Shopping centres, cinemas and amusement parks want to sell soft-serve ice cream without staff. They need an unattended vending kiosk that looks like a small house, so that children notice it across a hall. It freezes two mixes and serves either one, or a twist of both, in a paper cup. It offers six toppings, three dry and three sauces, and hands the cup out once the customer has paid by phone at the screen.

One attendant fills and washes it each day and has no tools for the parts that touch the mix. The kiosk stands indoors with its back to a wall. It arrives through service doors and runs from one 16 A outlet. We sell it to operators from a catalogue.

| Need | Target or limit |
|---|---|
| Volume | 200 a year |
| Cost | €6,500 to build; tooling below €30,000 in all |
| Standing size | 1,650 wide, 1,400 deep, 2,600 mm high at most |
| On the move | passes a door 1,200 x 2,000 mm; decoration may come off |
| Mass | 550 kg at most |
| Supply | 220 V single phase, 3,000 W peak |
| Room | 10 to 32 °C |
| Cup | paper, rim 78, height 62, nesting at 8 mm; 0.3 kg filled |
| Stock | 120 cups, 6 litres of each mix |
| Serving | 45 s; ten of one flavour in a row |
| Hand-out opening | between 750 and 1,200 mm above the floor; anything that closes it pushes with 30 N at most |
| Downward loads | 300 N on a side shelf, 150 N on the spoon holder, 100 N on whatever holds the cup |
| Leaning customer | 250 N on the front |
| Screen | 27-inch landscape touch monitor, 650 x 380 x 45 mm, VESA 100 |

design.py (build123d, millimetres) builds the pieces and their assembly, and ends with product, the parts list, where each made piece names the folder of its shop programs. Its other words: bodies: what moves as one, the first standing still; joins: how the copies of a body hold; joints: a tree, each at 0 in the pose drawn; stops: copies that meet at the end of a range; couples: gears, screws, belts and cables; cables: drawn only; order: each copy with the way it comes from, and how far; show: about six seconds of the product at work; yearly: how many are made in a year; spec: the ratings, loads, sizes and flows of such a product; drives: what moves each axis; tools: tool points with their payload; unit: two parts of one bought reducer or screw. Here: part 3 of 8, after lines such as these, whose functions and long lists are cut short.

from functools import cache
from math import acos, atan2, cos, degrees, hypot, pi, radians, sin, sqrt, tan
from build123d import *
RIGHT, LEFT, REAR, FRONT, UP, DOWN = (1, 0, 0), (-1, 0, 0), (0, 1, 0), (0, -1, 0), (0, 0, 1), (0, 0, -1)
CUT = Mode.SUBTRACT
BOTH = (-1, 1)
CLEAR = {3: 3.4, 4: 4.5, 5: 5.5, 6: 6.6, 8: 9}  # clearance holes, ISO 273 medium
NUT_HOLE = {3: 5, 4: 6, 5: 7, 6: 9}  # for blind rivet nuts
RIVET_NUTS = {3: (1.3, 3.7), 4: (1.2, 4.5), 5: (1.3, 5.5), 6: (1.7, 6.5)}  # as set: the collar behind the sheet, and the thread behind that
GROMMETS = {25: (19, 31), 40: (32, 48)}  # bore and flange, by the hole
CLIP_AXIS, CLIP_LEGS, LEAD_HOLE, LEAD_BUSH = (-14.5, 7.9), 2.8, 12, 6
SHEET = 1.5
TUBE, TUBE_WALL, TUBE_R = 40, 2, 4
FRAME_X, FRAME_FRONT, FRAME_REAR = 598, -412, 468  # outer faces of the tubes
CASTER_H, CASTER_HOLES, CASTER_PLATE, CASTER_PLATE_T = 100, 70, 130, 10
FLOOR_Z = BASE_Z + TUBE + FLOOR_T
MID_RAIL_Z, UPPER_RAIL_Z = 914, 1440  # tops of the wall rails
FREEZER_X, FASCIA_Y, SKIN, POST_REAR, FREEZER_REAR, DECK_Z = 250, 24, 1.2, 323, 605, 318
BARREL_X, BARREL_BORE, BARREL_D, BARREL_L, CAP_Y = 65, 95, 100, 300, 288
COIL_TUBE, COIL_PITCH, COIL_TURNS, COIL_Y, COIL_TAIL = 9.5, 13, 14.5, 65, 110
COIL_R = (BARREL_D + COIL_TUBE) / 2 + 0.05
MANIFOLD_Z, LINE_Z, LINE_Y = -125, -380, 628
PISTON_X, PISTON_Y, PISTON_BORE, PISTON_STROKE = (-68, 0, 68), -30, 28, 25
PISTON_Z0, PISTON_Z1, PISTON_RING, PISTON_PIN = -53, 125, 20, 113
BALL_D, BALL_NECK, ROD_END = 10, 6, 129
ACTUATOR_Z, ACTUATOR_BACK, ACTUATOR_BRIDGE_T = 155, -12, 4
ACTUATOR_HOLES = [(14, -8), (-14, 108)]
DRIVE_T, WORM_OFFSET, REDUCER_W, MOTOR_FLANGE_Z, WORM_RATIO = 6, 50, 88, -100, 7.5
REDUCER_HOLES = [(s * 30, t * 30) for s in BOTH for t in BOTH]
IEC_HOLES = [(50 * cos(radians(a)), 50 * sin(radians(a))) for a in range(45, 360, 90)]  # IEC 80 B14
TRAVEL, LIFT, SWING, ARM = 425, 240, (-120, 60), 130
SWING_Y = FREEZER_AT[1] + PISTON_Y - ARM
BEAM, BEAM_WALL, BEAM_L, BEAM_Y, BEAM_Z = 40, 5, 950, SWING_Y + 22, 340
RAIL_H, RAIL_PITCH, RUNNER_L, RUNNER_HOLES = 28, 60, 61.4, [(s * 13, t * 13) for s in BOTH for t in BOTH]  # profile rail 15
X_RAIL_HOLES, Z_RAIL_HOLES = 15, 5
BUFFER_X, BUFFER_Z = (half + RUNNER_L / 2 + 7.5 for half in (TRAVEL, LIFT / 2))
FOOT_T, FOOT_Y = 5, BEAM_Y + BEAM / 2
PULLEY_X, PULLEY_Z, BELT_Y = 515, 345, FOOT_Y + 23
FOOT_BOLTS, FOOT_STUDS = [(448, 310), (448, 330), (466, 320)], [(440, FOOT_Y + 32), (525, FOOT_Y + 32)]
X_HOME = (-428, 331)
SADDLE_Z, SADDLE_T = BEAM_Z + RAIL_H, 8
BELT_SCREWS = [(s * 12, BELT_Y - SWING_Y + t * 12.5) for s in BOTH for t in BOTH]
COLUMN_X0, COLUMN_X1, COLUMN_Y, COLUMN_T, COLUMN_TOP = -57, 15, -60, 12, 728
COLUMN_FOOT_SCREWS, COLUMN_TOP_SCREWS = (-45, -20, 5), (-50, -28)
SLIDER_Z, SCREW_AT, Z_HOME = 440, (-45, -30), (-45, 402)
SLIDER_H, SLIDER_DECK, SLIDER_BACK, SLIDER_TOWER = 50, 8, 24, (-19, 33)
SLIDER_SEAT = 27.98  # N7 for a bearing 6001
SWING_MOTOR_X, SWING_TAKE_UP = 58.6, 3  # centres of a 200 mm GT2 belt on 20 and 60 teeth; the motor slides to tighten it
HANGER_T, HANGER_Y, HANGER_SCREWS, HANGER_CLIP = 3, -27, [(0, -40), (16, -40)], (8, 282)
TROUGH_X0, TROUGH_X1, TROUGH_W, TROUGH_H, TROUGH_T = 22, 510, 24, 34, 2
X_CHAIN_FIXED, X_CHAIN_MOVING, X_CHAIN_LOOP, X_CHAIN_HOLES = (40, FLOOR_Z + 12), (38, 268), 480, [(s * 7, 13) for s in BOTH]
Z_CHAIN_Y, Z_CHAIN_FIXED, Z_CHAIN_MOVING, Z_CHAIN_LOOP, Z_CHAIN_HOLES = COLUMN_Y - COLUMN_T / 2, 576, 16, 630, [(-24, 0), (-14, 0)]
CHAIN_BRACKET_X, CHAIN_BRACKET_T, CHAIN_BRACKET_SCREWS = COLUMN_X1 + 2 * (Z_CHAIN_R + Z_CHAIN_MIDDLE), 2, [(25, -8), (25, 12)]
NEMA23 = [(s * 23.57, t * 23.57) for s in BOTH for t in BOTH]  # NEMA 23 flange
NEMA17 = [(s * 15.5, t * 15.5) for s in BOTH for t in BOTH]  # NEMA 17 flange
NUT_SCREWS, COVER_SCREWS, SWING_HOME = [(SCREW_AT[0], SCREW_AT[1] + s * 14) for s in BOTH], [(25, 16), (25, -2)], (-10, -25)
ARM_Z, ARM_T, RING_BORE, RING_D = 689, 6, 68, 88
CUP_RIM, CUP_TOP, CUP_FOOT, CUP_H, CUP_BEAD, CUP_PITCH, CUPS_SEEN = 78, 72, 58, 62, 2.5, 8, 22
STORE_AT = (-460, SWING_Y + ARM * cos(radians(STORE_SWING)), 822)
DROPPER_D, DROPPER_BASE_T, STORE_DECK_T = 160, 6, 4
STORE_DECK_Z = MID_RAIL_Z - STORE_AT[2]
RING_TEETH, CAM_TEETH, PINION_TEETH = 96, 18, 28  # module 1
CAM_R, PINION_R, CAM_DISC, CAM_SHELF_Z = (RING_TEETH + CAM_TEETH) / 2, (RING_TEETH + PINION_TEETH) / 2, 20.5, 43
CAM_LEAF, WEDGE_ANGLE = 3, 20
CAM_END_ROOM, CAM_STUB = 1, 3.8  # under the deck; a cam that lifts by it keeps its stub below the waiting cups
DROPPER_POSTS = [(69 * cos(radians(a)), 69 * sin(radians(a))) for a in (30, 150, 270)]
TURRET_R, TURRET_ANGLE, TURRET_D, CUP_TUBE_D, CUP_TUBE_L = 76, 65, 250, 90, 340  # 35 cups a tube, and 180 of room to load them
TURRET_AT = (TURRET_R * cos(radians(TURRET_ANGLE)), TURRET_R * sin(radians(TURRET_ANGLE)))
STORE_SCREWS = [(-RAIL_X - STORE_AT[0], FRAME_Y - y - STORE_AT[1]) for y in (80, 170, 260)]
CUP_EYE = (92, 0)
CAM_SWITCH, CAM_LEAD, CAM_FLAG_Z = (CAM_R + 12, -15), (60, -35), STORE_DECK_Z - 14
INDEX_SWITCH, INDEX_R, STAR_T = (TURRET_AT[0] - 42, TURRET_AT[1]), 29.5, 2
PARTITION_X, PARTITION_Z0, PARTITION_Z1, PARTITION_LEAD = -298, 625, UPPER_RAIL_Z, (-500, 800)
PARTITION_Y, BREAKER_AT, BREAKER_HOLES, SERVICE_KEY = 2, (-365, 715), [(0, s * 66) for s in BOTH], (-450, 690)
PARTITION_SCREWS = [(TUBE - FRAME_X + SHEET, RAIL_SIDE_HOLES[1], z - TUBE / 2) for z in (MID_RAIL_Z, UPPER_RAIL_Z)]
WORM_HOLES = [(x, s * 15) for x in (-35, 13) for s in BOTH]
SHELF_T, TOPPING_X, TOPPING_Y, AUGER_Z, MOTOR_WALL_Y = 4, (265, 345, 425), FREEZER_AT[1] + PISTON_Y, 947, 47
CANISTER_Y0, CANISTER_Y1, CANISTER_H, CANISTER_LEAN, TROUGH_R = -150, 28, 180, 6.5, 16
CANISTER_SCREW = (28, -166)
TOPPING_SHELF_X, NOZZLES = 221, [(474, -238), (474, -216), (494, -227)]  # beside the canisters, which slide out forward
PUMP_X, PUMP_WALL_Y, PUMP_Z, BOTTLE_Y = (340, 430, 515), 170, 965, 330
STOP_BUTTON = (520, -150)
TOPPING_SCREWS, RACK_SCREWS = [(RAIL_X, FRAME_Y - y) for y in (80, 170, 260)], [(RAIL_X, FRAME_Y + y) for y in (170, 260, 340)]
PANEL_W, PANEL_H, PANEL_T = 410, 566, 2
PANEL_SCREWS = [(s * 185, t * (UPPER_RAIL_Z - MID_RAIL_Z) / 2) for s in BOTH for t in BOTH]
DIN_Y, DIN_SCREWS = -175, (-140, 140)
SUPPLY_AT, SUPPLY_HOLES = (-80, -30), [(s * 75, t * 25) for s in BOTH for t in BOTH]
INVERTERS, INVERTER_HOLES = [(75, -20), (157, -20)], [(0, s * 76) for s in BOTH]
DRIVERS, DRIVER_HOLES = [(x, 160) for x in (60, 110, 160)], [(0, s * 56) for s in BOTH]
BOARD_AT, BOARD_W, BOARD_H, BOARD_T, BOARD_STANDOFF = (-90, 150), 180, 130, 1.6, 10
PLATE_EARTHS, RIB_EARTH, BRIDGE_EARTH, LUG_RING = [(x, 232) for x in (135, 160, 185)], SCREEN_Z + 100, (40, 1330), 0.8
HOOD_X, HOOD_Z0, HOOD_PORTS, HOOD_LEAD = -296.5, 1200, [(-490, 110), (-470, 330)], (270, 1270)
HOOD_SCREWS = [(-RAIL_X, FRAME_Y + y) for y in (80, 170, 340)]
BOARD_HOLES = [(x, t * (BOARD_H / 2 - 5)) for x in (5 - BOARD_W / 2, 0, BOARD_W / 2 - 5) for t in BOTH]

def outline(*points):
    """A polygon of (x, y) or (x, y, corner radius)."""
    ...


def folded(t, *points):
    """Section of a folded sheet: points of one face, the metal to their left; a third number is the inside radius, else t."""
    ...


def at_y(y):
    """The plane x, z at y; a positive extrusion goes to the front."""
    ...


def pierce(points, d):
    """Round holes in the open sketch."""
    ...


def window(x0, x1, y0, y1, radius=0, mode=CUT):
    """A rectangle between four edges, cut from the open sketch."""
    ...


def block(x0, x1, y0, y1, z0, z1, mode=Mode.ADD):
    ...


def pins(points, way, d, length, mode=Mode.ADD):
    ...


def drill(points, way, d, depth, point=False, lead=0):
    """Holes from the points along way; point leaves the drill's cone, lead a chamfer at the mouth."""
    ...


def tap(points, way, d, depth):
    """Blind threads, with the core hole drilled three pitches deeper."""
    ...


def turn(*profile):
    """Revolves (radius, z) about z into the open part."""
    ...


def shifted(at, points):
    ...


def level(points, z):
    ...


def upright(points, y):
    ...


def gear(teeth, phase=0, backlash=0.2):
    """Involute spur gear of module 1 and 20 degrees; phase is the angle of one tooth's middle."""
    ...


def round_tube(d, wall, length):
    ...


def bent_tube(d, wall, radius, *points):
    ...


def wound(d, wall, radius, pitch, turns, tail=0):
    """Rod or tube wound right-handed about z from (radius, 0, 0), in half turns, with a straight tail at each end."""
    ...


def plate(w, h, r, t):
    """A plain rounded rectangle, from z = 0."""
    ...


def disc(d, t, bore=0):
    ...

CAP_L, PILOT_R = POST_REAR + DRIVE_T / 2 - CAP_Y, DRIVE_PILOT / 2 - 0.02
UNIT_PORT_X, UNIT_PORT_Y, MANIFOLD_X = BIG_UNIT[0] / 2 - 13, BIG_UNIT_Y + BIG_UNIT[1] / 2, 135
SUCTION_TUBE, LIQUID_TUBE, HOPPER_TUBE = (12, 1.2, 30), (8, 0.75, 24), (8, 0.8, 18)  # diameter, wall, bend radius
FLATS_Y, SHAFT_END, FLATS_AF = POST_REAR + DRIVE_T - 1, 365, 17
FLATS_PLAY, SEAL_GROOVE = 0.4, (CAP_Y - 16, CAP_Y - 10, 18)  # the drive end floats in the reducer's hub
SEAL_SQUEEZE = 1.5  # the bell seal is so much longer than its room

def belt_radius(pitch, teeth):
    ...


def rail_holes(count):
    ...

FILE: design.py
def beam_foot(side):
    top = PULLEY_Z + 32
    with BuildPart() as foot:
        with BuildSketch(Plane.YZ.offset(side * 482)):
            add(folded(FOOT_T, (FOOT_Y, top), (FOOT_Y, FLOOR_Z), (FOOT_Y + 50, FLOOR_Z)))
        extrude(amount=66, both=True)
        block(side * 400, side * 482, FOOT_Y, FOOT_Y + FOOT_T, PULLEY_Z + 7, top, CUT)
        drill([(side * x, FOOT_Y, z) for x, z in FOOT_BOLTS], REAR, CLEAR[5], FOOT_T)
        drill([(side * x, y, FLOOR_Z) for x, y in FOOT_STUDS], UP, CLEAR[8], FOOT_T)
        with BuildSketch(at_y(FOOT_Y)):
            with Locations((side * PULLEY_X, PULLEY_Z)):
                if side > 0:
                    Circle(19.15)
                    with Locations(*NEMA23):
                        Circle(2.5)
                else:  # the idler slides to tighten the belt
                    SlotCenterToCenter(12, CLEAR[8])
            if side < 0:
                with Locations(X_HOME):
                    Circle(1.5)
        extrude(amount=-FOOT_T, mode=CUT)
    return foot.part


def make_motor_foot():
    return beam_foot(1)


def make_idler_foot():
    return beam_foot(-1)


def make_saddle():  # origin under the swing axis
    with BuildPart() as saddle:
        with BuildSketch():
            add(outline((-80, COLUMN_Y - COLUMN_T, 4), (25, COLUMN_Y - COLUMN_T, 4), (25, 86, 4), (-25, 86, 4), (-25, 20, 8), (-80, 4, 4)))
            pierce([SCREW_AT], 38.3)
            pierce(shifted(SCREW_AT, NEMA23) + HANGER_SCREWS, 5)
            pierce(shifted((0, BEAM_Y - SWING_Y), RUNNER_HOLES) + BELT_SCREWS, CLEAR[4])
            pierce([(x, COLUMN_Y - COLUMN_T / 2) for x in COLUMN_FOOT_SCREWS], CLEAR[5])
        extrude(amount=SADDLE_T)
    return saddle.part


def make_cable_hanger():  # carries the moving end of the drag chain
    x, z = HANGER_CLIP
    with BuildPart() as hanger:
        with BuildSketch(Plane.YZ.offset(x - 16)):
            add(folded(HANGER_T, (HANGER_Y + HANGER_T, z - 24), (HANGER_Y + HANGER_T, SADDLE_Z), (HANGER_SCREWS[0][1] - 10, SADDLE_Z)))
        extrude(amount=60)
        drill(level(HANGER_SCREWS, SADDLE_Z), DOWN, CLEAR[5], HANGER_T)
        drill([(x, HANGER_Y, z)], REAR, CLEAR[5], HANGER_T)
        drill(upright(shifted(X_CHAIN_MOVING, X_CHAIN_HOLES), HANGER_Y), REAR, CLEAR[3], HANGER_T)
    return hanger.part


@cache
def make_chain_trough():  # the drag chain lies down in it
    rear, z = SWING_Y + HANGER_Y + TROUGH_T, FLOOR_Z
    front = rear - TROUGH_W - 2 * TROUGH_T
    with BuildPart() as trough:
        with BuildSketch(Plane.YZ.offset(TROUGH_X0)):
            add(folded(TROUGH_T, (front, z + TROUGH_H / 2), (front, z), (rear, z), (rear, z + TROUGH_H)))
        extrude(amount=TROUGH_X1 - TROUGH_X0)
        drill(upright(shifted(X_CHAIN_FIXED, X_CHAIN_HOLES), rear), FRONT, CLEAR[3], TROUGH_T)
    return trough.part


@cache
def make_chain_bracket():  # on the slider, for the lift's drag chain
    x = CHAIN_BRACKET_X + CHAIN_BRACKET_T
    with BuildPart() as bracket:
        with BuildSketch(Plane.XY.offset(-15)):
            add(folded(CHAIN_BRACKET_T, (x, COLUMN_Y - COLUMN_T), (x, SLIDER_FRONT), (19, SLIDER_FRONT)))
        extrude(amount=41)
        drill(upright(CHAIN_BRACKET_SCREWS, SLIDER_FRONT), FRONT, CLEAR[3], CHAIN_BRACKET_T)
        drill([(x, Z_CHAIN_Y, Z_CHAIN_MOVING + z) for z, _ in Z_CHAIN_HOLES], LEFT, 3, CHAIN_BRACKET_T)
    return bracket.part


X_BELT_IN, X_BELT_T = belt_radius(5, 20) - 0.57, 1.7  # HTD 5M, without its teeth
BELT_BLOCK_T = SADDLE_Z - PULLEY_Z - X_BELT_IN + 0.05


def make_belt_block():  # the toothed clamp plate presses the belt into its groove
    with BuildPart() as seat:
        with BuildSketch():
            RectangleRounded(36, 35, 3)
            pierce(shifted((0, SWING_Y - BELT_Y), BELT_SCREWS), CLEAR[4])
        extrude(amount=BELT_BLOCK_T)
        block(-20, 20, -7.7, 7.7, BELT_BLOCK_T - X_BELT_T - 0.1, BELT_BLOCK_T, CUT)
    return seat.part


COLUMN_Z, Z_RAIL_Z = SADDLE_Z + SADDLE_T, SLIDER_Z + LIFT / 2


def make_column():  # x across, y up, the rail on z = 0
    with BuildPart() as column:
        with BuildSketch():
            window(COLUMN_X0, COLUMN_X1, 0, COLUMN_TOP - COLUMN_Z, mode=Mode.ADD)
        extrude(amount=COLUMN_T)
        drill([(0, Z_RAIL_Z + z - COLUMN_Z, 0) for z in (*rail_holes(Z_RAIL_HOLES), -BUFFER_Z, BUFFER_Z)], UP, 4, COLUMN_T)
        drill([(Z_HOME[0], Z_HOME[1] - COLUMN_Z, 0)], UP, 3, COLUMN_T)
        tap([(x, 0, COLUMN_T / 2) for x in COLUMN_FOOT_SCREWS], REAR, 5, 12)
        tap([(x, COLUMN_TOP - COLUMN_Z, COLUMN_T / 2) for x in COLUMN_TOP_SCREWS], FRONT, 5, 12)
        tap([(COLUMN_X1, Z_CHAIN_FIXED + z - COLUMN_Z, COLUMN_T / 2) for z, _ in Z_CHAIN_HOLES], LEFT, 3, 6)
    return column.part


def make_column_cap():
    with BuildPart() as cap:
        with BuildSketch():
            window(-60, -18, COLUMN_Y - COLUMN_T, -16, 4, Mode.ADD)
            pierce([SCREW_AT], 10)
            pierce([(x, COLUMN_Y - COLUMN_T / 2) for x in COLUMN_TOP_SCREWS], CLEAR[5])
        extrude(amount=SADDLE_T)
    return cap.part


SLIDER_FRONT, SLIDER_WING = COLUMN_Y + RAIL_H, SLIDER_DECK - SLIDER_H / 2


def make_slider():  # origin on the swing axis; seats for two bearings 6001
    h = SLIDER_H / 2
    with BuildPart() as slider:
        with BuildSketch(Plane.XY.offset(-h)):
            add(outline((-66, -51, 4), (-24, -51, 4), (-24, SLIDER_FRONT, 5), (83, SLIDER_FRONT, 4), (83, SLIDER_BACK, 4), (-22, SLIDER_BACK, 4), (-66, -8, 4)))
        extrude(amount=SLIDER_DECK)
        with BuildSketch(Plane.XY.offset(SLIDER_WING)):
            window(*SLIDER_TOWER, SLIDER_FRONT, SLIDER_BACK, 3, Mode.ADD)
        extrude(amount=SLIDER_H - SLIDER_DECK)
        drill([(0, 0, h)], DOWN, SLIDER_SEAT, 8, lead=0.4)
        drill([(0, 0, -h)], UP, SLIDER_SEAT, 8, lead=0.4)
        drill([(0, 0, h)], DOWN, 19, SLIDER_H)
        drill([(*SCREW_AT, SLIDER_WING)], DOWN, 18.2, SLIDER_DECK)
        drill(level(NUT_SCREWS, SLIDER_WING), DOWN, CLEAR[4], SLIDER_DECK)
        with BuildSketch(Plane.XY.offset(-h)):
            with Locations((SWING_MOTOR_X, 0)):
                SlotCenterToCenter(SWING_TAKE_UP, 22.2)
                with Locations(*NEMA17):
                    SlotCenterToCenter(SWING_TAKE_UP, CLEAR[3])
        extrude(amount=SLIDER_DECK, mode=CUT)
        drill(upright(RUNNER_HOLES, SLIDER_BACK), FRONT, CLEAR[4], SLIDER_BACK - SLIDER_FRONT)
        tap(level([*COVER_SCREWS, SWING_HOME], h), DOWN, 3, 6)
        tap(upright(CHAIN_BRACKET_SCREWS, SLIDER_FRONT), REAR, 3, 7)
    return slider.part


POST_TOP, FLAG_Z = ARM_Z - SLIDER_Z, SLIDER_H / 2 + 11
POST_SEAT, POST_END = 12.01, 11.98  # k6 for the bearings 6001, and a slip fit for the pulley
POST_PROFILE = [(0, -43), (POST_END / 2 - 0.5, -43), (POST_END / 2, -42.5), (POST_END / 2, -SLIDER_H / 2 - 1), (POST_SEAT / 2, -SLIDER_H / 2), (POST_SEAT / 2, SLIDER_H / 2),
                (7.7, SLIDER_H / 2), (8, SLIDER_H / 2 + 0.3), (8, POST_TOP), (5, POST_TOP), (5, POST_TOP + ARM_T - 0.5), (4.5, POST_TOP + ARM_T), (0, POST_TOP + ARM_T)]


def make_swing_post():
    with BuildPart() as post:
        turn(*POST_PROFILE)
        drill([(0, -8, FLAG_Z)], REAR, 4, 16)
    return post.part


def make_cup_arm():
    with BuildPart() as arm:
        with BuildSketch():
            Circle(12)
            window(-11, 11, 0, ARM, mode=Mode.ADD)
            with Locations((0, ARM)):
                Circle(RING_D / 2)
            pierce([(0, ARM)], RING_BORE)
            pierce([(0, 0)], 10.2)
        extrude(amount=ARM_T)
    return arm.part


def make_drip_cover():  # over the swing motor
    with BuildPart() as cover:
        with BuildSketch(at_y(SLIDER_BACK)):
            add(folded(1, (19, 0), (35.5, 0), (35.5, 30), (85, 30), (85, 0)))
        extrude(amount=2 * SLIDER_BACK)
        drill(level(COVER_SCREWS, 0), UP, CLEAR[3], 1)
    return cover.part


# ---------------------------------------------------------------- Cup store

CAM_AXES = [(CAM_R * cos(radians(a)), CAM_R * sin(radians(a))) for a in range(0, 360, 60)]
DROPPER_MOTOR_HOLES = [(y, PINION_R - x) for x, y in WORM_HOLES]
THROAT, SLEEVE_HOLE = CUP_RIM + 2, 85


def make_store_deck():  # the waiting stacks slide on it
    with BuildPart() as deck:
        with BuildSketch():
            Circle(DROPPER_D / 2 + 4)
            with Locations(TURRET_AT):
                Circle(TURRET_D / 2 + 2)
            window(2 - FRAME_X - STORE_AT[0], 0, STORE_SCREWS[2][1] - 20, STORE_SCREWS[0][1] + 14, 6, Mode.ADD)
            pierce([(0, 0)], THROAT + 4)
            pierce([TURRET_AT], 10)
            pierce([CAM_SWITCH], 3)
            pierce(CAM_AXES, 6.3)
            pierce(STORE_SCREWS, CLEAR[6])
        extrude(amount=STORE_DECK_T)
    return deck.part


def make_dropper_shell():
    return round_tube(DROPPER_D, SHEET, STORE_DECK_Z - DROPPER_BASE_T)


@cache
def make_dropper_post():
    with BuildPart() as post:
        add(disc(10, STORE_DECK_Z - DROPPER_BASE_T))
        tap([(0, 0, 0)], UP, 5, 12)
    return post.part


def make_dropper_base():
    with BuildPart() as base:
        with BuildSketch():
            Circle(DROPPER_D / 2 + 4)
            window(-26, 26, 0, PINION_R + 46, 6, Mode.ADD)
            window(0, CUP_EYE[0] + 12, -14, 14, 4, Mode.ADD)
            pierce([(0, 0)], SLEEVE_HOLE)
            pierce([(0, PINION_R)], 14)
            pierce(CAM_AXES, 6.3)
            pierce(DROPPER_POSTS, CLEAR[5])
            pierce([CUP_EYE], 3)
            pierce([CAM_LEAD], 10)
        extrude(amount=DROPPER_BASE_T)
        with Locations(*level(DROPPER_MOTOR_HOLES, DROPPER_BASE_T)):
            CounterSinkHole(CLEAR[4] / 2, 4.5, counter_sink_angle=90)
    return base.part


SLEEVE_NECK, SLEEVE_BARB = SLEEVE_HOLE / 2 - 0.1, SLEEVE_HOLE / 2 + 0.5
SLEEVE_PROFILE = [(THROAT / 2, -3), (SLEEVE_NECK - 0.1, -3), (SLEEVE_BARB, -1), (SLEEVE_BARB, -0.4), (SLEEVE_NECK, -0.4), (SLEEVE_NECK, DROPPER_BASE_T),
                  (43.55, DROPPER_BASE_T), (43.55, 14.4), (46, 14.4), (46, 17), (THROAT / 2 + 1, 17), (THROAT / 2, 16)]


def make_cup_sleeve():  # bearing of the ring gear; it snaps into the base
    with BuildPart() as sleeve:
        turn(*SLEEVE_PROFILE)
    return sleeve.part


RING_GEAR_BORE, GEAR_FACE = 87.3, 8


def make_ring_gear():
    with BuildPart() as ring:
        with BuildSketch():
            add(gear(RING_TEETH))
            Circle(RING_GEAR_BORE / 2, mode=CUT)
        extrude(amount=GEAR_FACE)
    return ring.part


def sector(radius, middle, half):
    points = [Vector(radius * cos(radians(middle + k * half)), radius * sin(radians(middle + k * half))) for k in (-1, 0, 1)]
    return Face(Wire([Edge.make_line((0, 0), points[0]), Edge.make_three_point_arc(*points), Edge.make_line(points[2], (0, 0))]))


@cache
def make_cup_cam():  # the cups are at -x: the shelf carries the lowest, the blade holds the rest while the wedge strips it off
    foot, top, blade = DROPPER_BASE_T + 0.1, STORE_DECK_Z - CAM_END_ROOM, CAM_SHELF_Z + (CUP_BEAD + CUP_PITCH - CAM_LEAF) / 2
    with BuildPart() as wedge:
        with BuildSketch(Plane.XY.offset(blade)):
            add(sector(CAM_DISC, 0, 30))
        extrude(amount=-CUP_PITCH)
        split(bisect_by=Plane((0, CAM_DISC / 2, blade), z_dir=(0, -sin(radians(WEDGE_ANGLE)), cos(radians(WEDGE_ANGLE)))), keep=Keep.TOP)
    with BuildPart() as cam:
        turn((0, 0.5), (2.6, 0.5), (3, 0.9), (3, foot), (6, foot), (6, top), (3, top), (3, top + CAM_STUB - 0.4), (2.6, top + CAM_STUB), (0, top + CAM_STUB))
        with BuildSketch(Plane.XY.offset(foot)):
            add(gear(CAM_TEETH, 180 / CAM_TEETH, 0.3))
        extrude(amount=GEAR_FACE)
        for middle, half, z in ((180, 115, CAM_SHELF_Z - CAM_LEAF), (0, 100, blade)):
            with BuildSketch(Plane.XY.offset(z)):
                add(sector(CAM_DISC, middle, half))
            extrude(amount=CAM_LEAF)
        with BuildSketch(Plane.XY.offset(CAM_FLAG_Z)):  # a switch sees this flag when the shelf is under the stack
            add(sector(16, 0, 20))
        extrude(amount=CAM_LEAF)
        add(wedge.part)
    return cam.part


PINION_HUB, PINION_L, PINION_SCREW = 18, 16, 12


def make_dropper_pinion():  # a set screw bears on the flat of the motor's shaft
    with BuildPart() as pinion:
        with BuildSketch():
            add(gear(PINION_TEETH, 180 / PINION_TEETH, 0.3))
        extrude(amount=GEAR_FACE)
        pins([(0, 0, 0)], UP, PINION_HUB, PINION_L)
        drill([(0, 0, 0)], UP, 8.1, PINION_L)
        drill([(0, 0, PINION_SCREW)], RIGHT, 4, PINION_HUB)
    return pinion.part


TURRET_TOP = UPPER_RAIL_Z - STORE_AT[2] - 3
TURRET_FOOT = STORE_DECK_Z + STORE_DECK_T + 1
TURRET_PROFILE = [(0, STORE_DECK_Z + 0.5), (3.45, STORE_DECK_Z + 0.5), (3.95, STORE_DECK_Z + 1), (3.95, TURRET_FOOT), (8, TURRET_FOOT), (8, TURRET_TOP - 0.5), (7.5, TURRET_TOP), (0, TURRET_TOP)]
TUBE_AXES = [(TURRET_R * cos(radians(a)), TURRET_R * sin(radians(a))) for a in range(0, 360, 90)]

def make_turret_shaft():
    with BuildPart() as shaft:
        turn(*TURRET_PROFILE)
        drill([(0, 0, TURRET_TOP)], DOWN, 8.1, 11, point=True, lead=0.3)
        drill([(8, 0, TURRET_TOP - 5)], LEFT, 4, 6)
    return shaft.part


@cache
def make_turret_disc():
    with BuildPart() as turret:
        with BuildSketch():
            Circle(TURRET_D / 2)
            pierce([(0, 0)], 16.2)
            pierce(TUBE_AXES, CUP_TUBE_D + 0.4)
        extrude(amount=2)
    return turret.part


@cache
def make_cup_tube():
    return round_tube(CUP_TUBE_D, (CUP_TUBE_D - THROAT) / 2, CUP_TUBE_L)


@cache
def make_tube_collar():
    return round_tube(CUP_TUBE_D + 6, 2.9, 22)


def make_turret_bracket():  # it passes behind the working tube
    x, y = TURRET_AT
    wall, front, rear = 2 - FRAME_X - STORE_AT[0], STORE_SCREWS[2][1] - 14, STORE_SCREWS[0][1] + 14
    with BuildPart() as bracket:
        with BuildSketch():
            add(outline((wall, front, 6), (-95, front, 6), (-50, y - 24, 20), (x + 28, y - 24, 10), (x + 28, y + 24, 10), (-50, y + 24, 20), (-95, rear, 6), (wall, rear, 6)))
            pierce([TURRET_AT], 14)
            pierce(shifted(TURRET_AT, WORM_HOLES), CLEAR[4])
            pierce(STORE_SCREWS, CLEAR[6])
            pierce([INDEX_SWITCH], 3)
        extrude(amount=SHELF_T)
    return bracket.part


@cache
def make_index_star():  # a finger stands under the switch whenever a tube is over the dropper
    with BuildPart() as star:
        with BuildSketch():
            Circle(14)
            for angle in (0, 90):
                RectangleRounded(2 * INDEX_R, 8, 1, rotation=angle)
            pierce([(0, 0)], 16.2)
        extrude(amount=STAR_T)
    return star.part


def make_partition():  # the backdrop of the cup tubes
    with BuildPart() as wall:
        with BuildSketch(Plane.XY.offset(PARTITION_Z0)):
            add(folded(SHEET, (PARTITION_X, PARTITION_Y), (TUBE - FRAME_X, PARTITION_Y), (TUBE - FRAME_X, -34)))
        extrude(amount=PARTITION_Z1 - PARTITION_Z0)
        drill(PARTITION_SCREWS, LEFT, CLEAR[6], SHEET)
        drill(upright([PARTITION_LEAD, BREAKER_AT], PARTITION_Y), FRONT, 25, SHEET)
        drill(upright(shifted(BREAKER_AT, BREAKER_HOLES), PARTITION_Y), FRONT, NUT_HOLE[4], SHEET)
        drill(upright([SERVICE_KEY], PARTITION_Y), FRONT, 22.3, SHEET)
    return wall.part


def cups(count):
    """Nested paper cups, the underside of the lowest rim at z = 0."""
    rims = [p for k in range(count) for p in ((CUP_TOP / 2, k * CUP_PITCH), (CUP_RIM / 2, k * CUP_PITCH), (CUP_RIM / 2, k * CUP_PITCH + CUP_BEAD), (CUP_TOP / 2, k * CUP_PITCH + CUP_BEAD))]
    top = (count - 1) * CUP_PITCH
    with BuildPart() as stack:
        turn((0, CUP_BEAD - CUP_H), (CUP_FOOT / 2, CUP_BEAD - CUP_H), *rims[:-1], (CUP_TOP / 2 - 0.5, top + CUP_BEAD), (CUP_TOP / 2 - 0.5, top), (CUP_FOOT / 2 - 0.4, top + CUP_BEAD - CUP_H + 1), (0, top + CUP_BEAD - CUP_H + 1))
    return stack.part


STACK_ROOM = TURRET_FOOT + CUP_TUBE_L - CAM_SHELF_Z + CUP_H + 5  # until the stack is out of its tube
CUP_SEAT = (CUP_H - CUP_BEAD) * (CUP_TOP - RING_BORE) / (CUP_TOP - CUP_FOOT)  # height of the rim over the ring


# ---------------------------------------------------------------- Toppings

AUGER_HOLES = [(y, -x) for x, y in WORM_HOLES]


def make_topping_shelf():
    with BuildPart() as shelf:
        with BuildSketch(Plane.YZ.offset(TOPPING_SHELF_X)):
            add(folded(SHELF_T, (TOPPING_Y - 40, MID_RAIL_Z), (MOTOR_WALL_Y + SHELF_T, MID_RAIL_Z), (MOTOR_WALL_Y + SHELF_T, AUGER_Z + 48)))
        extrude(amount=FRAME_X - 2 - TOPPING_SHELF_X)
        for points, d in (([(x, TOPPING_Y) for x in TOPPING_X], 34), (NOZZLES, CLEAR[6]), (TOPPING_SCREWS, CLEAR[6]), ([STOP_BUTTON], 22.3),
                          ([(x + CANISTER_SCREW[0], CANISTER_SCREW[1]) for x in TOPPING_X], 4)):
            drill(level(points, MID_RAIL_Z), UP, d, SHELF_T)
        for x in TOPPING_X:
            drill([(x, MOTOR_WALL_Y, AUGER_Z)], REAR, 14, SHELF_T)
            drill(upright(shifted((x, AUGER_Z), AUGER_HOLES), MOTOR_WALL_Y), REAR, CLEAR[4], SHELF_T)
    return shelf.part


CANISTER_W, CANISTER_FOOT = 76, MID_RAIL_Z + SHELF_T - AUGER_Z


@cache
def make_canister():  # origin on the auger's axis
    apex = -TROUGH_R / sin(radians(CANISTER_LEAN))
    half = (CANISTER_H - apex) * tan(radians(CANISTER_LEAN))
    with BuildPart() as trough:
        with BuildSketch(at_y(CANISTER_Y1)):
            add(folded(1, (-half, CANISTER_H), (0, apex, TROUGH_R - 1), (half, CANISTER_H)))
        extrude(amount=CANISTER_Y1 - CANISTER_Y0)
    return trough.part


@cache
def make_canister_back():
    with BuildPart() as back:
        with BuildSketch():
            window(-CANISTER_W / 2, CANISTER_W / 2, CANISTER_FOOT, CANISTER_H + 0.2, 2, Mode.ADD)
            pierce([(0, 0)], 28)
        extrude(amount=SKIN)
    return back.part


@cache
def make_canister_front():
    with BuildPart() as front:
        with BuildSketch(Plane.YZ):
            add(folded(SKIN, (CANISTER_SCREW[1] - 9, CANISTER_FOOT), (CANISTER_Y0, CANISTER_FOOT), (CANISTER_Y0, CANISTER_H + 0.2)))
        extrude(amount=CANISTER_W / 2, both=True)
        drill([(0, CANISTER_Y0, 0)], FRONT, 29, SKIN)
        drill([(*CANISTER_SCREW, CANISTER_FOOT)], UP, CLEAR[4], SKIN)
    return front.part


@cache
def make_canister_spout():
    return round_tube(2 * TROUGH_R, SHEET, CANISTER_Y0 - SKIN - TOPPING_Y - 8)


@cache
def make_canister_lid():  # its ends hang over the end plates
    y0, y1 = CANISTER_Y0 - 2 * SKIN - 2.5, CANISTER_Y1 + 2 * SKIN + 2.5
    with BuildPart() as lid:
        with BuildSketch(Plane.YZ):
            add(folded(SKIN, (y1, -12), (y1, SKIN), (y0, SKIN), (y0, -12)))
        extrude(amount=CANISTER_W / 2, both=True)
    return lid.part


AUGER_WIRE, AUGER_R, AUGER_PITCH, AUGER_TURNS = 5, 10.5, 20, 10.5  # 163 MPa when the motor stalls
HUB_R = AUGER_R - AUGER_WIRE / 2 - 0.05
HUB_Y = MOTOR_WALL_Y - 1
HUB_PROFILE = [(0, 0), (13, 0), (13.5, 0.5), (13.5, 19.5), (13, 20), (HUB_R, 20), (HUB_R, 47.5), (HUB_R - 0.5, 48), (0, 48)]


@cache
def make_auger_hub():
    with BuildPart() as hub:
        turn(*HUB_PROFILE)
        drill([(0, 0, 0)], UP, 8.1, 13, point=True, lead=0.3)
        drill([(13.5, 0, 6)], LEFT, 4, 11)
    return hub.part


@cache
def make_auger_wire():
    return wound(AUGER_WIRE, 0, AUGER_R, AUGER_PITCH, AUGER_TURNS)


PUMP_HOLES = [(s * 24, 0) for s in BOTH]


def make_sauce_rack():
    with BuildPart() as rack:
        with BuildSketch(Plane.YZ.offset(PUMP_X[0] - 50)):
            add(folded(SHELF_T, (PUMP_WALL_Y, PUMP_Z + 35), (PUMP_WALL_Y, MID_RAIL_Z), (BOTTLE_Y + 55, MID_RAIL_Z)))
        extrude(amount=FRAME_X - 2 - PUMP_X[0] + 50)
        drill([(x, BOTTLE_Y, MID_RAIL_Z) for x in PUMP_X], UP, 73, SHELF_T)
        drill(level(RACK_SCREWS, MID_RAIL_Z), UP, CLEAR[6], SHELF_T)
        for x in PUMP_X:
            drill([(x, PUMP_WALL_Y, PUMP_Z)], REAR, 30, SHELF_T)
            drill(upright(shifted((x, PUMP_Z), PUMP_HOLES), PUMP_WALL_Y), REAR, 3, SHELF_T)
    return rack.part


# ---------------------------------------------------------------- Electrics

PLATE_NUTS = [(x, DIN_Y) for x in DIN_SCREWS] + [p for ats, holes in ((INVERTERS, INVERTER_HOLES), (DRIVERS, DRIVER_HOLES)) for at in ats for p in shifted(at, holes)]


def make_electrical_plate():
    with BuildPart() as panel:
        with BuildSketch():
            RectangleRounded(PANEL_W, PANEL_H, 4)
            pierce(PANEL_SCREWS, CLEAR[6])
            pierce(shifted(SUPPLY_AT, SUPPLY_HOLES), CLEAR[4])
            pierce(PLATE_NUTS, NUT_HOLE[4])
            pierce(PLATE_EARTHS, 4)
            pierce(shifted(BOARD_AT, BOARD_HOLES), 4.2)  # clinch standoffs
        extrude(amount=-PANEL_T)
    return panel.part


@cache
def make_electrics_hood():  # with the partition and the freezer's side it shuts the mains gear off from the hoppers
    front, rear = PARTITION_Y - SHEET, FRAME_REAR - 2
    with BuildPart() as hood:
        with BuildSketch(at_y(rear)):
            add(folded(SHEET, (2 - FRAME_X, UPPER_RAIL_Z), (HOOD_X, UPPER_RAIL_Z), (HOOD_X, HOOD_Z0)))
        extrude(amount=rear - front)
        block(-FRAME_X, TUBE - FRAME_X + 1, FRAME_REAR - TUBE - 1, rear, UPPER_RAIL_Z, UPPER_RAIL_Z + SHEET, CUT)
        drill(level(HOOD_SCREWS, UPPER_RAIL_Z), UP, CLEAR[6], SHEET)
        drill(level(HOOD_PORTS, UPPER_RAIL_Z), UP, 40, SHEET)
        drill([(HOOD_X, *HOOD_LEAD)], RIGHT, 40, SHEET)
    return hood.part


def make_controller_board():
    with BuildPart() as board:
        with BuildSketch():
            Rectangle(BOARD_W, BOARD_H)
            pierce(BOARD_HOLES, 3.2)
        extrude(amount=BOARD_T)
    return board.part


# ---------------------------------------------------------------- Standard parts

@cache
def cap_screw(d, length):  # ISO 4762
    head = {3: 5.5, 4: 7, 5: 8.5, 6: 10, 8: 13}[d]
    with BuildPart() as screw:
        turn((0, -length), (d / 2, -length), (d / 2, 0), (head / 2, 0), (head / 2, d), (0, d))
    return screw.part


@cache
def button_screw(d, length):  # ISO 7380
    with BuildPart() as screw:
        turn((0, -length), (d / 2, -length), (d / 2, 0), (0.95 * d, 0), (0.95 * d, 0.1 * d), (0.4 * d, 0.55 * d), (0, 0.55 * d))
    return screw.part


@cache
def sunk_screw(d, length):  # ISO 10642
    with BuildPart() as screw:
        turn((0, -length), (d / 2, -length), (d / 2, -0.62 * d), (1.12 * d, 0), (0, 0))
    return screw.part


@cache
def hex_bolt(length):  # ISO 4017 M6
    with BuildPart() as bolt:
        with BuildSketch():
            RegularPolygon(5, 6, major_radius=False)
        extrude(amount=4)
        pins([(0, 0, 0)], DOWN, 6, length)
    return bolt.part


@cache
def hex_nut(d, across, high):
    with BuildPart() as nut:
        with BuildSketch():
            RegularPolygon(across / 2, 6, major_radius=False)
            Circle(d / 2, mode=CUT)
        extrude(amount=high)
    return nut.part


@cache
def tapping_screw(d, length):
    with BuildPart() as screw:
        turn((0, -length), (0.1 * d, -length), (d / 2, 0.8 * d - length), (d / 2, 0), (0.95 * d, 0), (0.95 * d, 0.48 * d), (0.62 * d, 0.83 * d), (0, 0.83 * d))
    return screw.part


@cache
def set_screw(d, length):  # ISO 4026
    with BuildPart() as screw:
        pins([(0, 0, 0)], DOWN, d, length)
    return screw.part


@cache
def flange_nut(d):  # DIN 6923
    across, flange = {5: (8, 11.8), 8: (13, 17.9)}[d]
    with BuildPart() as nut:
        add(disc(flange, 1))
        with BuildSketch():
            RegularPolygon(across / 2, 6, major_radius=False)
        extrude(amount=d)
        drill([(0, 0, 0)], UP, d, d)
    return nut.part


@cache
def weld_stud(d, length):  # ISO 13918 PT
    flange = {5: 6.5, 8: 9}[d]
    with BuildPart() as stud:
        turn((0, 0), (flange / 2, 0), (flange / 2, 1), (d / 2, 1), (d / 2, length), (0, length))
    return stud.part


@cache
def shoulder_screw():  # shoulder 10 x 12, M8
    with BuildPart() as screw:
        turn((0, -22), (4, -22), (4, -12), (4.99, -12), (4.99, 0), (8, 0), (8, 7), (0, 7))
    return screw.part


@cache
def bush(bore, outside, length, flange, lip=1):  # flanged plain bush, its flange on z = 0
    with BuildPart() as plain:
        turn((bore / 2 + 0.02, lip - length), (outside / 2, lip - length), (outside / 2, 0), (flange / 2, 0), (flange / 2, lip), (bore / 2 + 0.02, lip))
    return plain.part


@cache
def o_ring(bore, cord):
    with BuildPart() as ring:
        Torus((bore + cord) / 2, cord / 2)
    return ring.part


@cache
def bell_seal():  # sits in the shaft's groove and comes out with the beater; its lip is pressed on z = 0
    back, front, r = SEAL_GROOVE[0] - CAP_Y, SEAL_GROOVE[1] - CAP_Y, SEAL_GROOVE[2] / 2 - 0.3
    with BuildPart() as seal:
        turn((r, back), (15, back), (15, front - 1), (20, SEAL_SQUEEZE), (17.5, SEAL_SQUEEZE), (12.5, front), (r, front))
    return seal.part


@cache
def headed_pin(d, length, head, high):
    with BuildPart() as pin:
        turn((0, -length), (d / 2, -length), (d / 2, 0), (head / 2, 0), (head / 2, high), (0, high))
    return pin.part


@cache
def rivet_nut(d, grip=2):  # as set, from its flush head
    (collar, thread), r, neck = RIVET_NUTS[d], NUT_HOLE[d] / 2, d / 2 + 0.3
    back = grip + collar
    with BuildPart() as nut:
        turn((neck, 0), (r, 0), (r, grip), (1.35 * r, grip), (1.35 * r, back), (r, back), (r, back + thread), (d / 2, back + thread), (d / 2, back), (neck, back))
    return nut.part


@cache
def p_clip():  # 13 mm; its screw on the origin, the cables along y
    with BuildPart() as clip:
        with BuildSketch(Plane.XZ):
            with Locations(CLIP_AXIS):
                Circle(CLIP_AXIS[1])
            window(CLIP_AXIS[0], 6, 0, CLIP_LEGS, mode=Mode.ADD)
            pierce([CLIP_AXIS], 13)
        extrude(amount=6, both=True)
        drill([(0, 0, 0)], UP, 5.3, CLIP_LEGS)
    return clip.part


@cache
def grommet(hole, t):  # the panel lies from z = 0 to t
    inside, flange = (d / 2 for d in GROMMETS[hole])
    with BuildPart() as ring:
        turn((inside, -2.2), (flange, -2.2, 0.8), (flange, 0), (hole / 2, 0), (hole / 2, t), (flange, t), (flange, t + 2.2, 0.8), (inside, t + 2.2))
    return ring.part


def cable_bush():  # pressed into a 10 hole from below
    with BuildPart() as bush:
        turn((3.5, -1.5), (6.5, -1.5), (6.5, 0), (5.15, 0), (5.15, DROPPER_BASE_T), (3.5, DROPPER_BASE_T))
    return bush.part


@cache
def hole_plug():  # for a hole of 12
    with BuildPart() as plug:
        turn((0, 0), (4.9, 0), (4.9, -9.5), (5.5, -9.5), (6.4, -SKIN - 0.1), (5.95, -SKIN - 0.1), (5.95, 0), (7.75, 0), (7.75, 1.5, 0.8), (0, 1.5))
        block(-7, 7, -0.6, 0.6, -10, -0.5, CUT)
        block(-0.6, 0.6, -7, 7, -10, -0.5, CUT)
    return plug.part


def spring_pin(d, length):  # ISO 8752
    with BuildPart() as pin:
        add(disc(d, length, 0.6 * d))
        block(-0.06 * d, 0.06 * d, 0, d, 0, length, CUT)
    return pin.part


@cache
def earth_lug():  # ring terminal M4, its barrel toward +y
    with BuildPart() as lug:
        with BuildSketch():
            Circle(4)
            window(-2, 2, 0, 9, mode=Mode.ADD)
            Circle(2.15, mode=CUT)
        extrude(amount=LUG_RING)
        pins([(0, 7, 2.5)], REAR, 4.8, 8)
    return lug.part


@cache
def hand_nut():  # star grip 32, M8
    with BuildPart() as nut:
        with BuildSketch(Plane.XY.offset(8)):
            Circle(16)
            with PolarLocations(18.5, 6):
                Circle(5.5, mode=CUT)
        extrude(amount=11)
        pins([(0, 0, 0)], UP, 18, 8)
        drill([(0, 0, 0)], UP, 8, 15)
    return nut.part


def gland():  # M20 x 1.5
    with BuildPart() as body:
        add(hex_nut(10.5, 24, 22))
        pins([(0, 0, 0)], DOWN, 20, 10)
        drill([(0, 0, 0)], DOWN, 10.5, 10)
    return body.part


def mains_plug():  # lies on the floor, the cord at -y
    with BuildPart() as plug:
        block(-18, 18, 0, 40, 0, 36)
        pins([(0, 0, 18)], FRONT, 16, 25)
        pins([(s * 9.5, 40, 18) for s in BOTH], REAR, 4.8, 19)
    return plug.part


@cache
def caster_body():  # levelling caster, plate 90, wheel 63; the wheel trails at -x
    with BuildPart() as body:
        with BuildSketch(Plane.XY.offset(CASTER_H)):
            RectangleRounded(90, 90, 8)
            with GridLocations(CASTER_HOLES, CASTER_HOLES, 2, 2):
                Circle(4.5, mode=CUT)
        extrude(amount=-8)
        pins([(0, 0, CASTER_H - 8)], DOWN, 70, 10)
        with BuildSketch(Plane.XY.offset(14)):
            add(outline((42, -37, 30), (42, 37, 30), (-66, 22, 12), (-66, -22, 12)))
        extrude(amount=CASTER_H - 32)
        with BuildSketch(at_y(40)):
            add(outline((-70, 42), (-36, CASTER_H - 18), (-70, CASTER_H - 18)))
        extrude(amount=80, mode=CUT)
        block(-90, -12, -16.5, 16.5, 0, 68, CUT)
        block(-11, 27, -40, 40, 38, 64, CUT)
        drill([(8, 0, 14)], UP, 12, 60)
    return body.part


@cache
def caster_wheel():
    with BuildPart() as wheel:
        turn((0, -16.5), (10, -16.5), (10, -15), (31.5, -15, 4), (31.5, 15, 4), (10, 15), (10, 16.5), (0, 16.5))
    return wheel.part


@cache
def caster_pad():
    with BuildPart() as pad:
        turn((0, 0), (25, 0, 3), (25, 12), (6, 12), (6, 70), (0, 70))
    return pad.part


@cache
def caster_dial():  # the thumb wheel that lowers the pad
    with BuildPart() as dial:
        with BuildSketch(Plane.XY.offset(46)):
            Circle(18)
            with PolarLocations(19, 12):
                Circle(2.5, mode=CUT)
        extrude(amount=14)
        drill([(0, 0, 46)], UP, 12, 14)
    return dial.part


# ---------------------------------------------------------------- Bought units

@cache
def rail(length, count):  # profile rail 15
    with BuildPart() as bar:
        add(rail_section(length, 0))
        with Locations(*[(x, 0, 15) for x in rail_holes(count)]):
            CounterBoreHole(2.25, 3.75, 5.3)
    return bar.part


def rail_section(length, play):
    w, n = 7.5 + play, 5.5 + play
    half = [(w, -play), (w, 6.75), (n, 8.7), (n, 10.2), (w, 12), (w, 15 + play)]
    with BuildPart() as bar:
        with BuildSketch(Plane.YZ):
            add(outline(*half, *[(-y, z) for y, z in half[::-1]]))
        extrude(amount=length / 2, both=True)
    return bar.part


@cache
def runner():  # its carriage
    with BuildPart() as car:
        block(-19.7, 19.7, -17, 17, 4.3, RAIL_H)
        block(-RUNNER_L / 2, RUNNER_L / 2, -16.5, 16.5, 4.3, 26.8)
        add(rail_section(RUNNER_L + 2, 0.1), mode=CUT)
        drill(level(RUNNER_HOLES, RAIL_H), DOWN, 4, 5)
    return car.part


@cache
def stepper(size, length, shaft):  # NEMA 17 or 23 with an encoder behind; the flange on z = 0
    side, pilot, high = {17: (42.3, 22, 2), 23: (56.4, 38.1, 1.6)}[size]
    with BuildPart() as motor:
        with BuildSketch():
            RectangleRounded(side, side, 4)
        extrude(amount=-length)
        pins([(0, 0, -length)], DOWN, side - 6, 18)
        pins([(0, 0, 0)], UP, pilot, high)
        if size == 23:
            with BuildSketch(Plane.XY.offset(-5)):
                with Locations(*[(1.12 * x, 1.12 * y) for x, y in NEMA23]):
                    RectangleRounded(16, 16, 4)
            extrude(amount=-length - 18, mode=CUT)
            drill(level(NEMA23, 0), DOWN, 5.1, 5)
        else:
            drill(level(NEMA17, 0), DOWN, 3, 4.5)
        drill([(0, 0, high)], DOWN, shaft + 0.1, 30 + high)
    return motor.part


@cache
def motor_shaft(d, out, flat, inside=20):  # the flat looks to +x
    with BuildPart() as shaft:
        pins([(0, 0, -inside + 0.1)], UP, d, out + inside - 0.1)
        block(d / 2 - flat, d, -d, d, 3, out, CUT)
    return shaft.part


@cache
def lead_screw():  # Tr12 x 3, with a journal of 8 at its end
    top = COLUMN_TOP - SADDLE_Z
    with BuildPart() as screw:
        turn((0, -29.9), (6, -29.9), (6, top - 2), (3.98, top - 2), (3.98, top + SADDLE_T), (0, top + SADDLE_T))
    return screw.part


@cache
def lead_nut():  # its flange lies under z = 0
    with BuildPart() as nut:
        turn((6.05, -6), (18, -6), (18, 0), (9, 0), (9, 20), (6.05, 20))
        drill([(0, s * 14, 0) for s in BOTH], DOWN, 4, 6)
    return nut.part


@cache
def pulley(pitch, teeth, bore, face, hub=0, hub_d=0, screw=0):  # the hub's end on z = 0; its teeth are left off
    r, lip = belt_radius(pitch, teeth) - (0.57 if pitch == 5 else 0.25), 0.3 * pitch
    top = hub + face + 2 * lip
    with BuildPart() as wheel:
        turn((bore / 2, hub), (r + 2.6, hub), (r + 2.6, hub + lip), (r, hub + lip), (r, top - lip), (r + 2.6, top - lip), (r + 2.6, top), (bore / 2, top))
        if hub:
            add(disc(hub_d, hub, bore))
            drill([(0, 0, hub / 2)], RIGHT, screw, hub_d / 2)
    return wheel.part


@cache
def idler_stud(d, collar, wheel, thread):  # the axle of an idler, its collar on z = 0
    top = collar + wheel + 0.2
    with BuildPart() as stud:
        turn((0, -thread), (d / 2, -thread), (d / 2, 0), (d + 1, 0), (d + 1, collar), (d / 2, collar), (d / 2, top), (d, top), (d, top + 2), (0, top + 2))
    return stud.part


def belt(pitch, teeth_a, teeth_b, centres, width):  # from the origin along x; its teeth are left off
    under, thick = (0.57, X_BELT_T) if pitch == 5 else (0.25, 1.38)
    with BuildPart() as loop:
        with BuildSketch():
            for grow, mode in ((thick, Mode.ADD), (0, CUT)):
                a, b = (belt_radius(pitch, n) - under + grow for n in (teeth_a, teeth_b))
                nx, ny = (a - b) / centres, sqrt(1 - ((a - b) / centres) ** 2)
                p, q = [(a * nx, s * a * ny) for s in BOTH], [(centres + b * nx, s * b * ny) for s in BOTH]
                add(Face(Wire([Edge.make_line(p[0], q[0]), Edge.make_three_point_arc(q[0], (centres + b, 0), q[1]), Edge.make_line(q[1], p[1]), Edge.make_three_point_arc(p[1], (-a, 0), p[0])])), mode=mode)
        extrude(amount=width / 2, both=True)
    return loop.part


def belt_plate():
    with BuildPart() as clamp:
        add(plate(36, 35, 2, 6))
        drill(level(shifted((0, SWING_Y - BELT_Y), BELT_SCREWS), 0), UP, 4, 6)
    return clamp.part


@cache
def worm_motor():  # 58 x 40; the mounting face on z = 0, the motor at -x
    with BuildPart() as motor:
        with BuildSketch():
            window(-40, 18, -20, 20, 3, Mode.ADD)
        extrude(amount=-33)
        pins([(0, 0, 0)], UP, 13, 1)
        pins([(-40, 0, -16.5)], LEFT, 31.5, 52)
        drill(level(WORM_HOLES, 0), DOWN, 4, 6)
        drill([(0, 0, 1)], DOWN, 8.1, 21)
    return motor.part


@cache
def actuator():  # origin where the rod leaves, its back on the bridge
    back = ACTUATOR_BACK - PISTON_Y
    with BuildPart() as case:
        with BuildSketch():
            RectangleRounded(42, 2 * back, 8)
        extrude(amount=100)
        block(-20, 20, back - 3, back, -14, 114)
        drill(upright(ACTUATOR_HOLES, back), FRONT, CLEAR[4], 3)
        drill([(0, 0, 0)], UP, 10.1, 70)
    return case.part


@cache
def actuator_rod():
    with BuildPart() as rod:
        pins([(0, 0, ROD_END - ACTUATOR_Z)], UP, 10, 67)
        drill([(0, 0, ROD_END - ACTUATOR_Z)], UP, 6, 12)
    return rod.part


@cache
def ball_stud():  # M6, the collar's face on z = 0
    with BuildPart() as ball:
        with Locations((0, 0, PISTON_PIN - ROD_END)):
            Sphere(BALL_D / 2)
        pins([(0, 0, PISTON_PIN - ROD_END)], UP, BALL_NECK, ROD_END - PISTON_PIN + 10)
        with BuildSketch():
            RegularPolygon(5, 6, major_radius=False)
        extrude(amount=-3)
    return ball.part


@cache
def reducer():  # worm reducer, size 50: output along y, the worm upright at +x, the motor's flange below
    w = REDUCER_W / 2
    with BuildPart() as housing:
        with BuildSketch(at_y(0)):
            window(-58, 80, -58, 58, 14, Mode.ADD)
        extrude(amount=w, both=True)
        pins([(WORM_OFFSET, 0, MOTOR_FLANGE_Z)], UP, 62, -58 - MOTOR_FLANGE_Z)
        pins([(WORM_OFFSET, 0, MOTOR_FLANGE_Z)], UP, 120, 10)
        for s in BOTH:
            drill(upright(REDUCER_HOLES, s * w), (0, -s, 0), 8, 12)
        pins([(0, -w - 2.5, 0)], REAR, 2 * PILOT_R, REDUCER_W + 5)
        drill([(0, -w - 2.5, 0)], REAR, 35.1, REDUCER_W + 5)
        drill([(0, -12.1, 0)], REAR, 78, 24.2)
        drill([(WORM_OFFSET, 0, MOTOR_FLANGE_Z)], UP, 25, 5)
        drill([(WORM_OFFSET, 0, MOTOR_FLANGE_Z + 4.9)], UP, 26.1, 115.1)
        drill([(WORM_OFFSET, 0, MOTOR_FLANGE_Z)], UP, 80, 3.5)
        drill(level(shifted((WORM_OFFSET, 0), IEC_HOLES), MOTOR_FLANGE_Z), UP, CLEAR[6], 10)
    return housing.part


@cache
def worm_wheel():  # its hollow hub has two flats for the beater
    w = REDUCER_W / 2
    with BuildPart() as wheel:
        turn((0, -w), (17.5, -w), (17.5, -12), (36.5, -12), (36.5, 12), (17.5, 12), (17.5, w), (0, w))
        with BuildSketch():
            Circle(10)
            Rectangle(30, FLATS_AF, mode=Mode.INTERSECT)
        extrude(amount=w, both=True, mode=CUT)
    return wheel.part


@cache
def worm():  # from the motor's flange; a keyed bore takes the motor's shaft
    with BuildPart() as shaft:
        pins([(0, 0, 5)], UP, 26, 114.9)
        drill([(0, 0, 5)], UP, 19, 37)
        block(-3, 3, 0, 12.2, 4, 42, CUT)
    return shaft.part


@cache
def iec_motor():  # IEC 80 B14; the flange on z = 0, the terminal box at +y
    with BuildPart() as motor:
        turn((9.55, 3), (40, 3), (40, 0), (60, 0), (60, -24), (68, -30), (68, -165), (78, -165), (78, -237, 14), (0, -237), (0, -150), (9.55, -150))
        with Locations((0, 0, -98)):
            with PolarLocations(72, 20):
                Box(12, 2.5, 130)
        block(-49, 49, 60, 124, -135, -37)
        drill(level(IEC_HOLES, 0), DOWN, 6, 12)
    return motor.part


@cache
def iec_shaft():
    with BuildPart() as shaft:
        pins([(0, 0, -149.9)], UP, 19, 189.9)
        block(-3, 3, 0, 12, 6, 36)
    return shaft.part


def unit_frame(w, d, h, hx, hy, fan, pot):  # tray, condenser, fan and guard; the air enters at -y
    front, mid = -d / 2, h / 2 + 10
    with BuildPart() as frame:
        with BuildSketch(at_y(d / 2)):
            add(folded(2, (-w / 2, 0), (32 - w / 2, 0, 1), (32 - w / 2, 18, 1), (w / 2 - 32, 18, 1), (w / 2 - 32, 0, 1), (w / 2, 0)))
        extrude(amount=d)
        drill([(s * hx / 2, t * hy / 2, 0) for s in BOTH for t in BOTH], UP, 9.5, 2)
        block(40 - w / 2, w / 2 - 40, front + 8, front + 88, 20, h)
        with Locations((0, front + 8, mid)):
            with GridLocations(16, 1, int((w - 90) / 16), 1):
                Box(8, 8, h - 40, mode=CUT)
        pins([(0, front + 88, mid)], REAR, fan + 11, 27)
        drill([(0, front + 115, mid)], FRONT, fan + 7, 26)
        pins([(0, front + 88, mid)], REAR, 76, 70)
        with BuildSketch(Plane((0, front + 115, mid), RIGHT, REAR)):
            for r in range(fan // 2 + 4, 44, -10):
                Circle(r)
                Circle(r - 2, mode=CUT)
            for angle in (45, 135):
                Rectangle(fan + 8, 3, rotation=angle)
        extrude(amount=2)
        with Locations(Location((0, front + 103, mid), (90, 0, 0))):
            with PolarLocations(0, 5):
                with Locations(Location((fan / 4 + 12, 0, 0), (24, 0, 0))):
                    Box(fan / 2 - 30, fan * 0.18, 1.5)
    return frame.part


def unit_compressor(w, d, h, hx, hy, fan, pot):
    y = 172 - d / 2 + pot[1] / 2
    with BuildPart() as compressor:
        with BuildSketch(Plane((0, y, 36))):
            SlotOverall(pot[0], pot[1])
        extrude(amount=pot[2])
        fillet(compressor.edges().group_by(Axis.Z)[-1], 0.2 * pot[1])
        block(5 - pot[0] / 2, pot[0] / 2 - 5, y - pot[1] / 2 + 5, y + pot[1] / 2 - 5, 33, 36)
        pins([(s * (pot[0] / 2 - 16), y + t * (pot[1] / 2 - 16), 20) for s in BOTH for t in BOTH], UP, 20, 13)
        block(-31, 31, y + pot[1] / 2 - 14, y + pot[1] / 2 + 26, 8 + 0.62 * pot[2], 64 + 0.62 * pot[2])
    return compressor.part


def unit_suction(w, d, h, hx, hy, fan, pot):
    y = 172 - d / 2 + pot[1] / 2
    return bent_tube(9.5, 0.8, 12, (pot[0] / 2, y, 140), (w / 2 - 13, y, 140), (w / 2 - 13, d / 2, 140))


def unit_liquid(w, d, h, hx, hy, fan, pot):  # with the drier
    with BuildPart() as line:
        add(bent_tube(6.4, 0.8, 12, (40 - w / 2, 38 - d / 2, 80), (13 - w / 2, 38 - d / 2, 80), (13 - w / 2, d / 2, 80)))
        pins([(13 - w / 2, -45, 80)], REAR, 20, 90)
    return line.part


@cache
def manifold(side):  # side 1: suction accumulator, -1: twin solenoid and expansion valve
    tube = SUCTION_TUBE if side > 0 else LIQUID_TUBE
    with BuildPart() as body:
        if side > 0:
            pins([(-MANIFOLD_X, 0, 0)], RIGHT, 44, 2 * MANIFOLD_X)
        else:
            block(-MANIFOLD_X, MANIFOLD_X, -12, 12, -16, 22)
            pins([(s * BARREL_X, 0, -16) for s in BOTH], DOWN, 24, 40)
        for s in BOTH:
            drill([(s * BARREL_X + side * COIL_R, 0, -COIL_TAIL - MANIFOLD_Z)], UP, COIL_TUBE + 0.15, 12)
        drill([(side * MANIFOLD_X, 0, 0)], (-side, 0, 0), tube[0] + 0.1, 10)
    return body.part
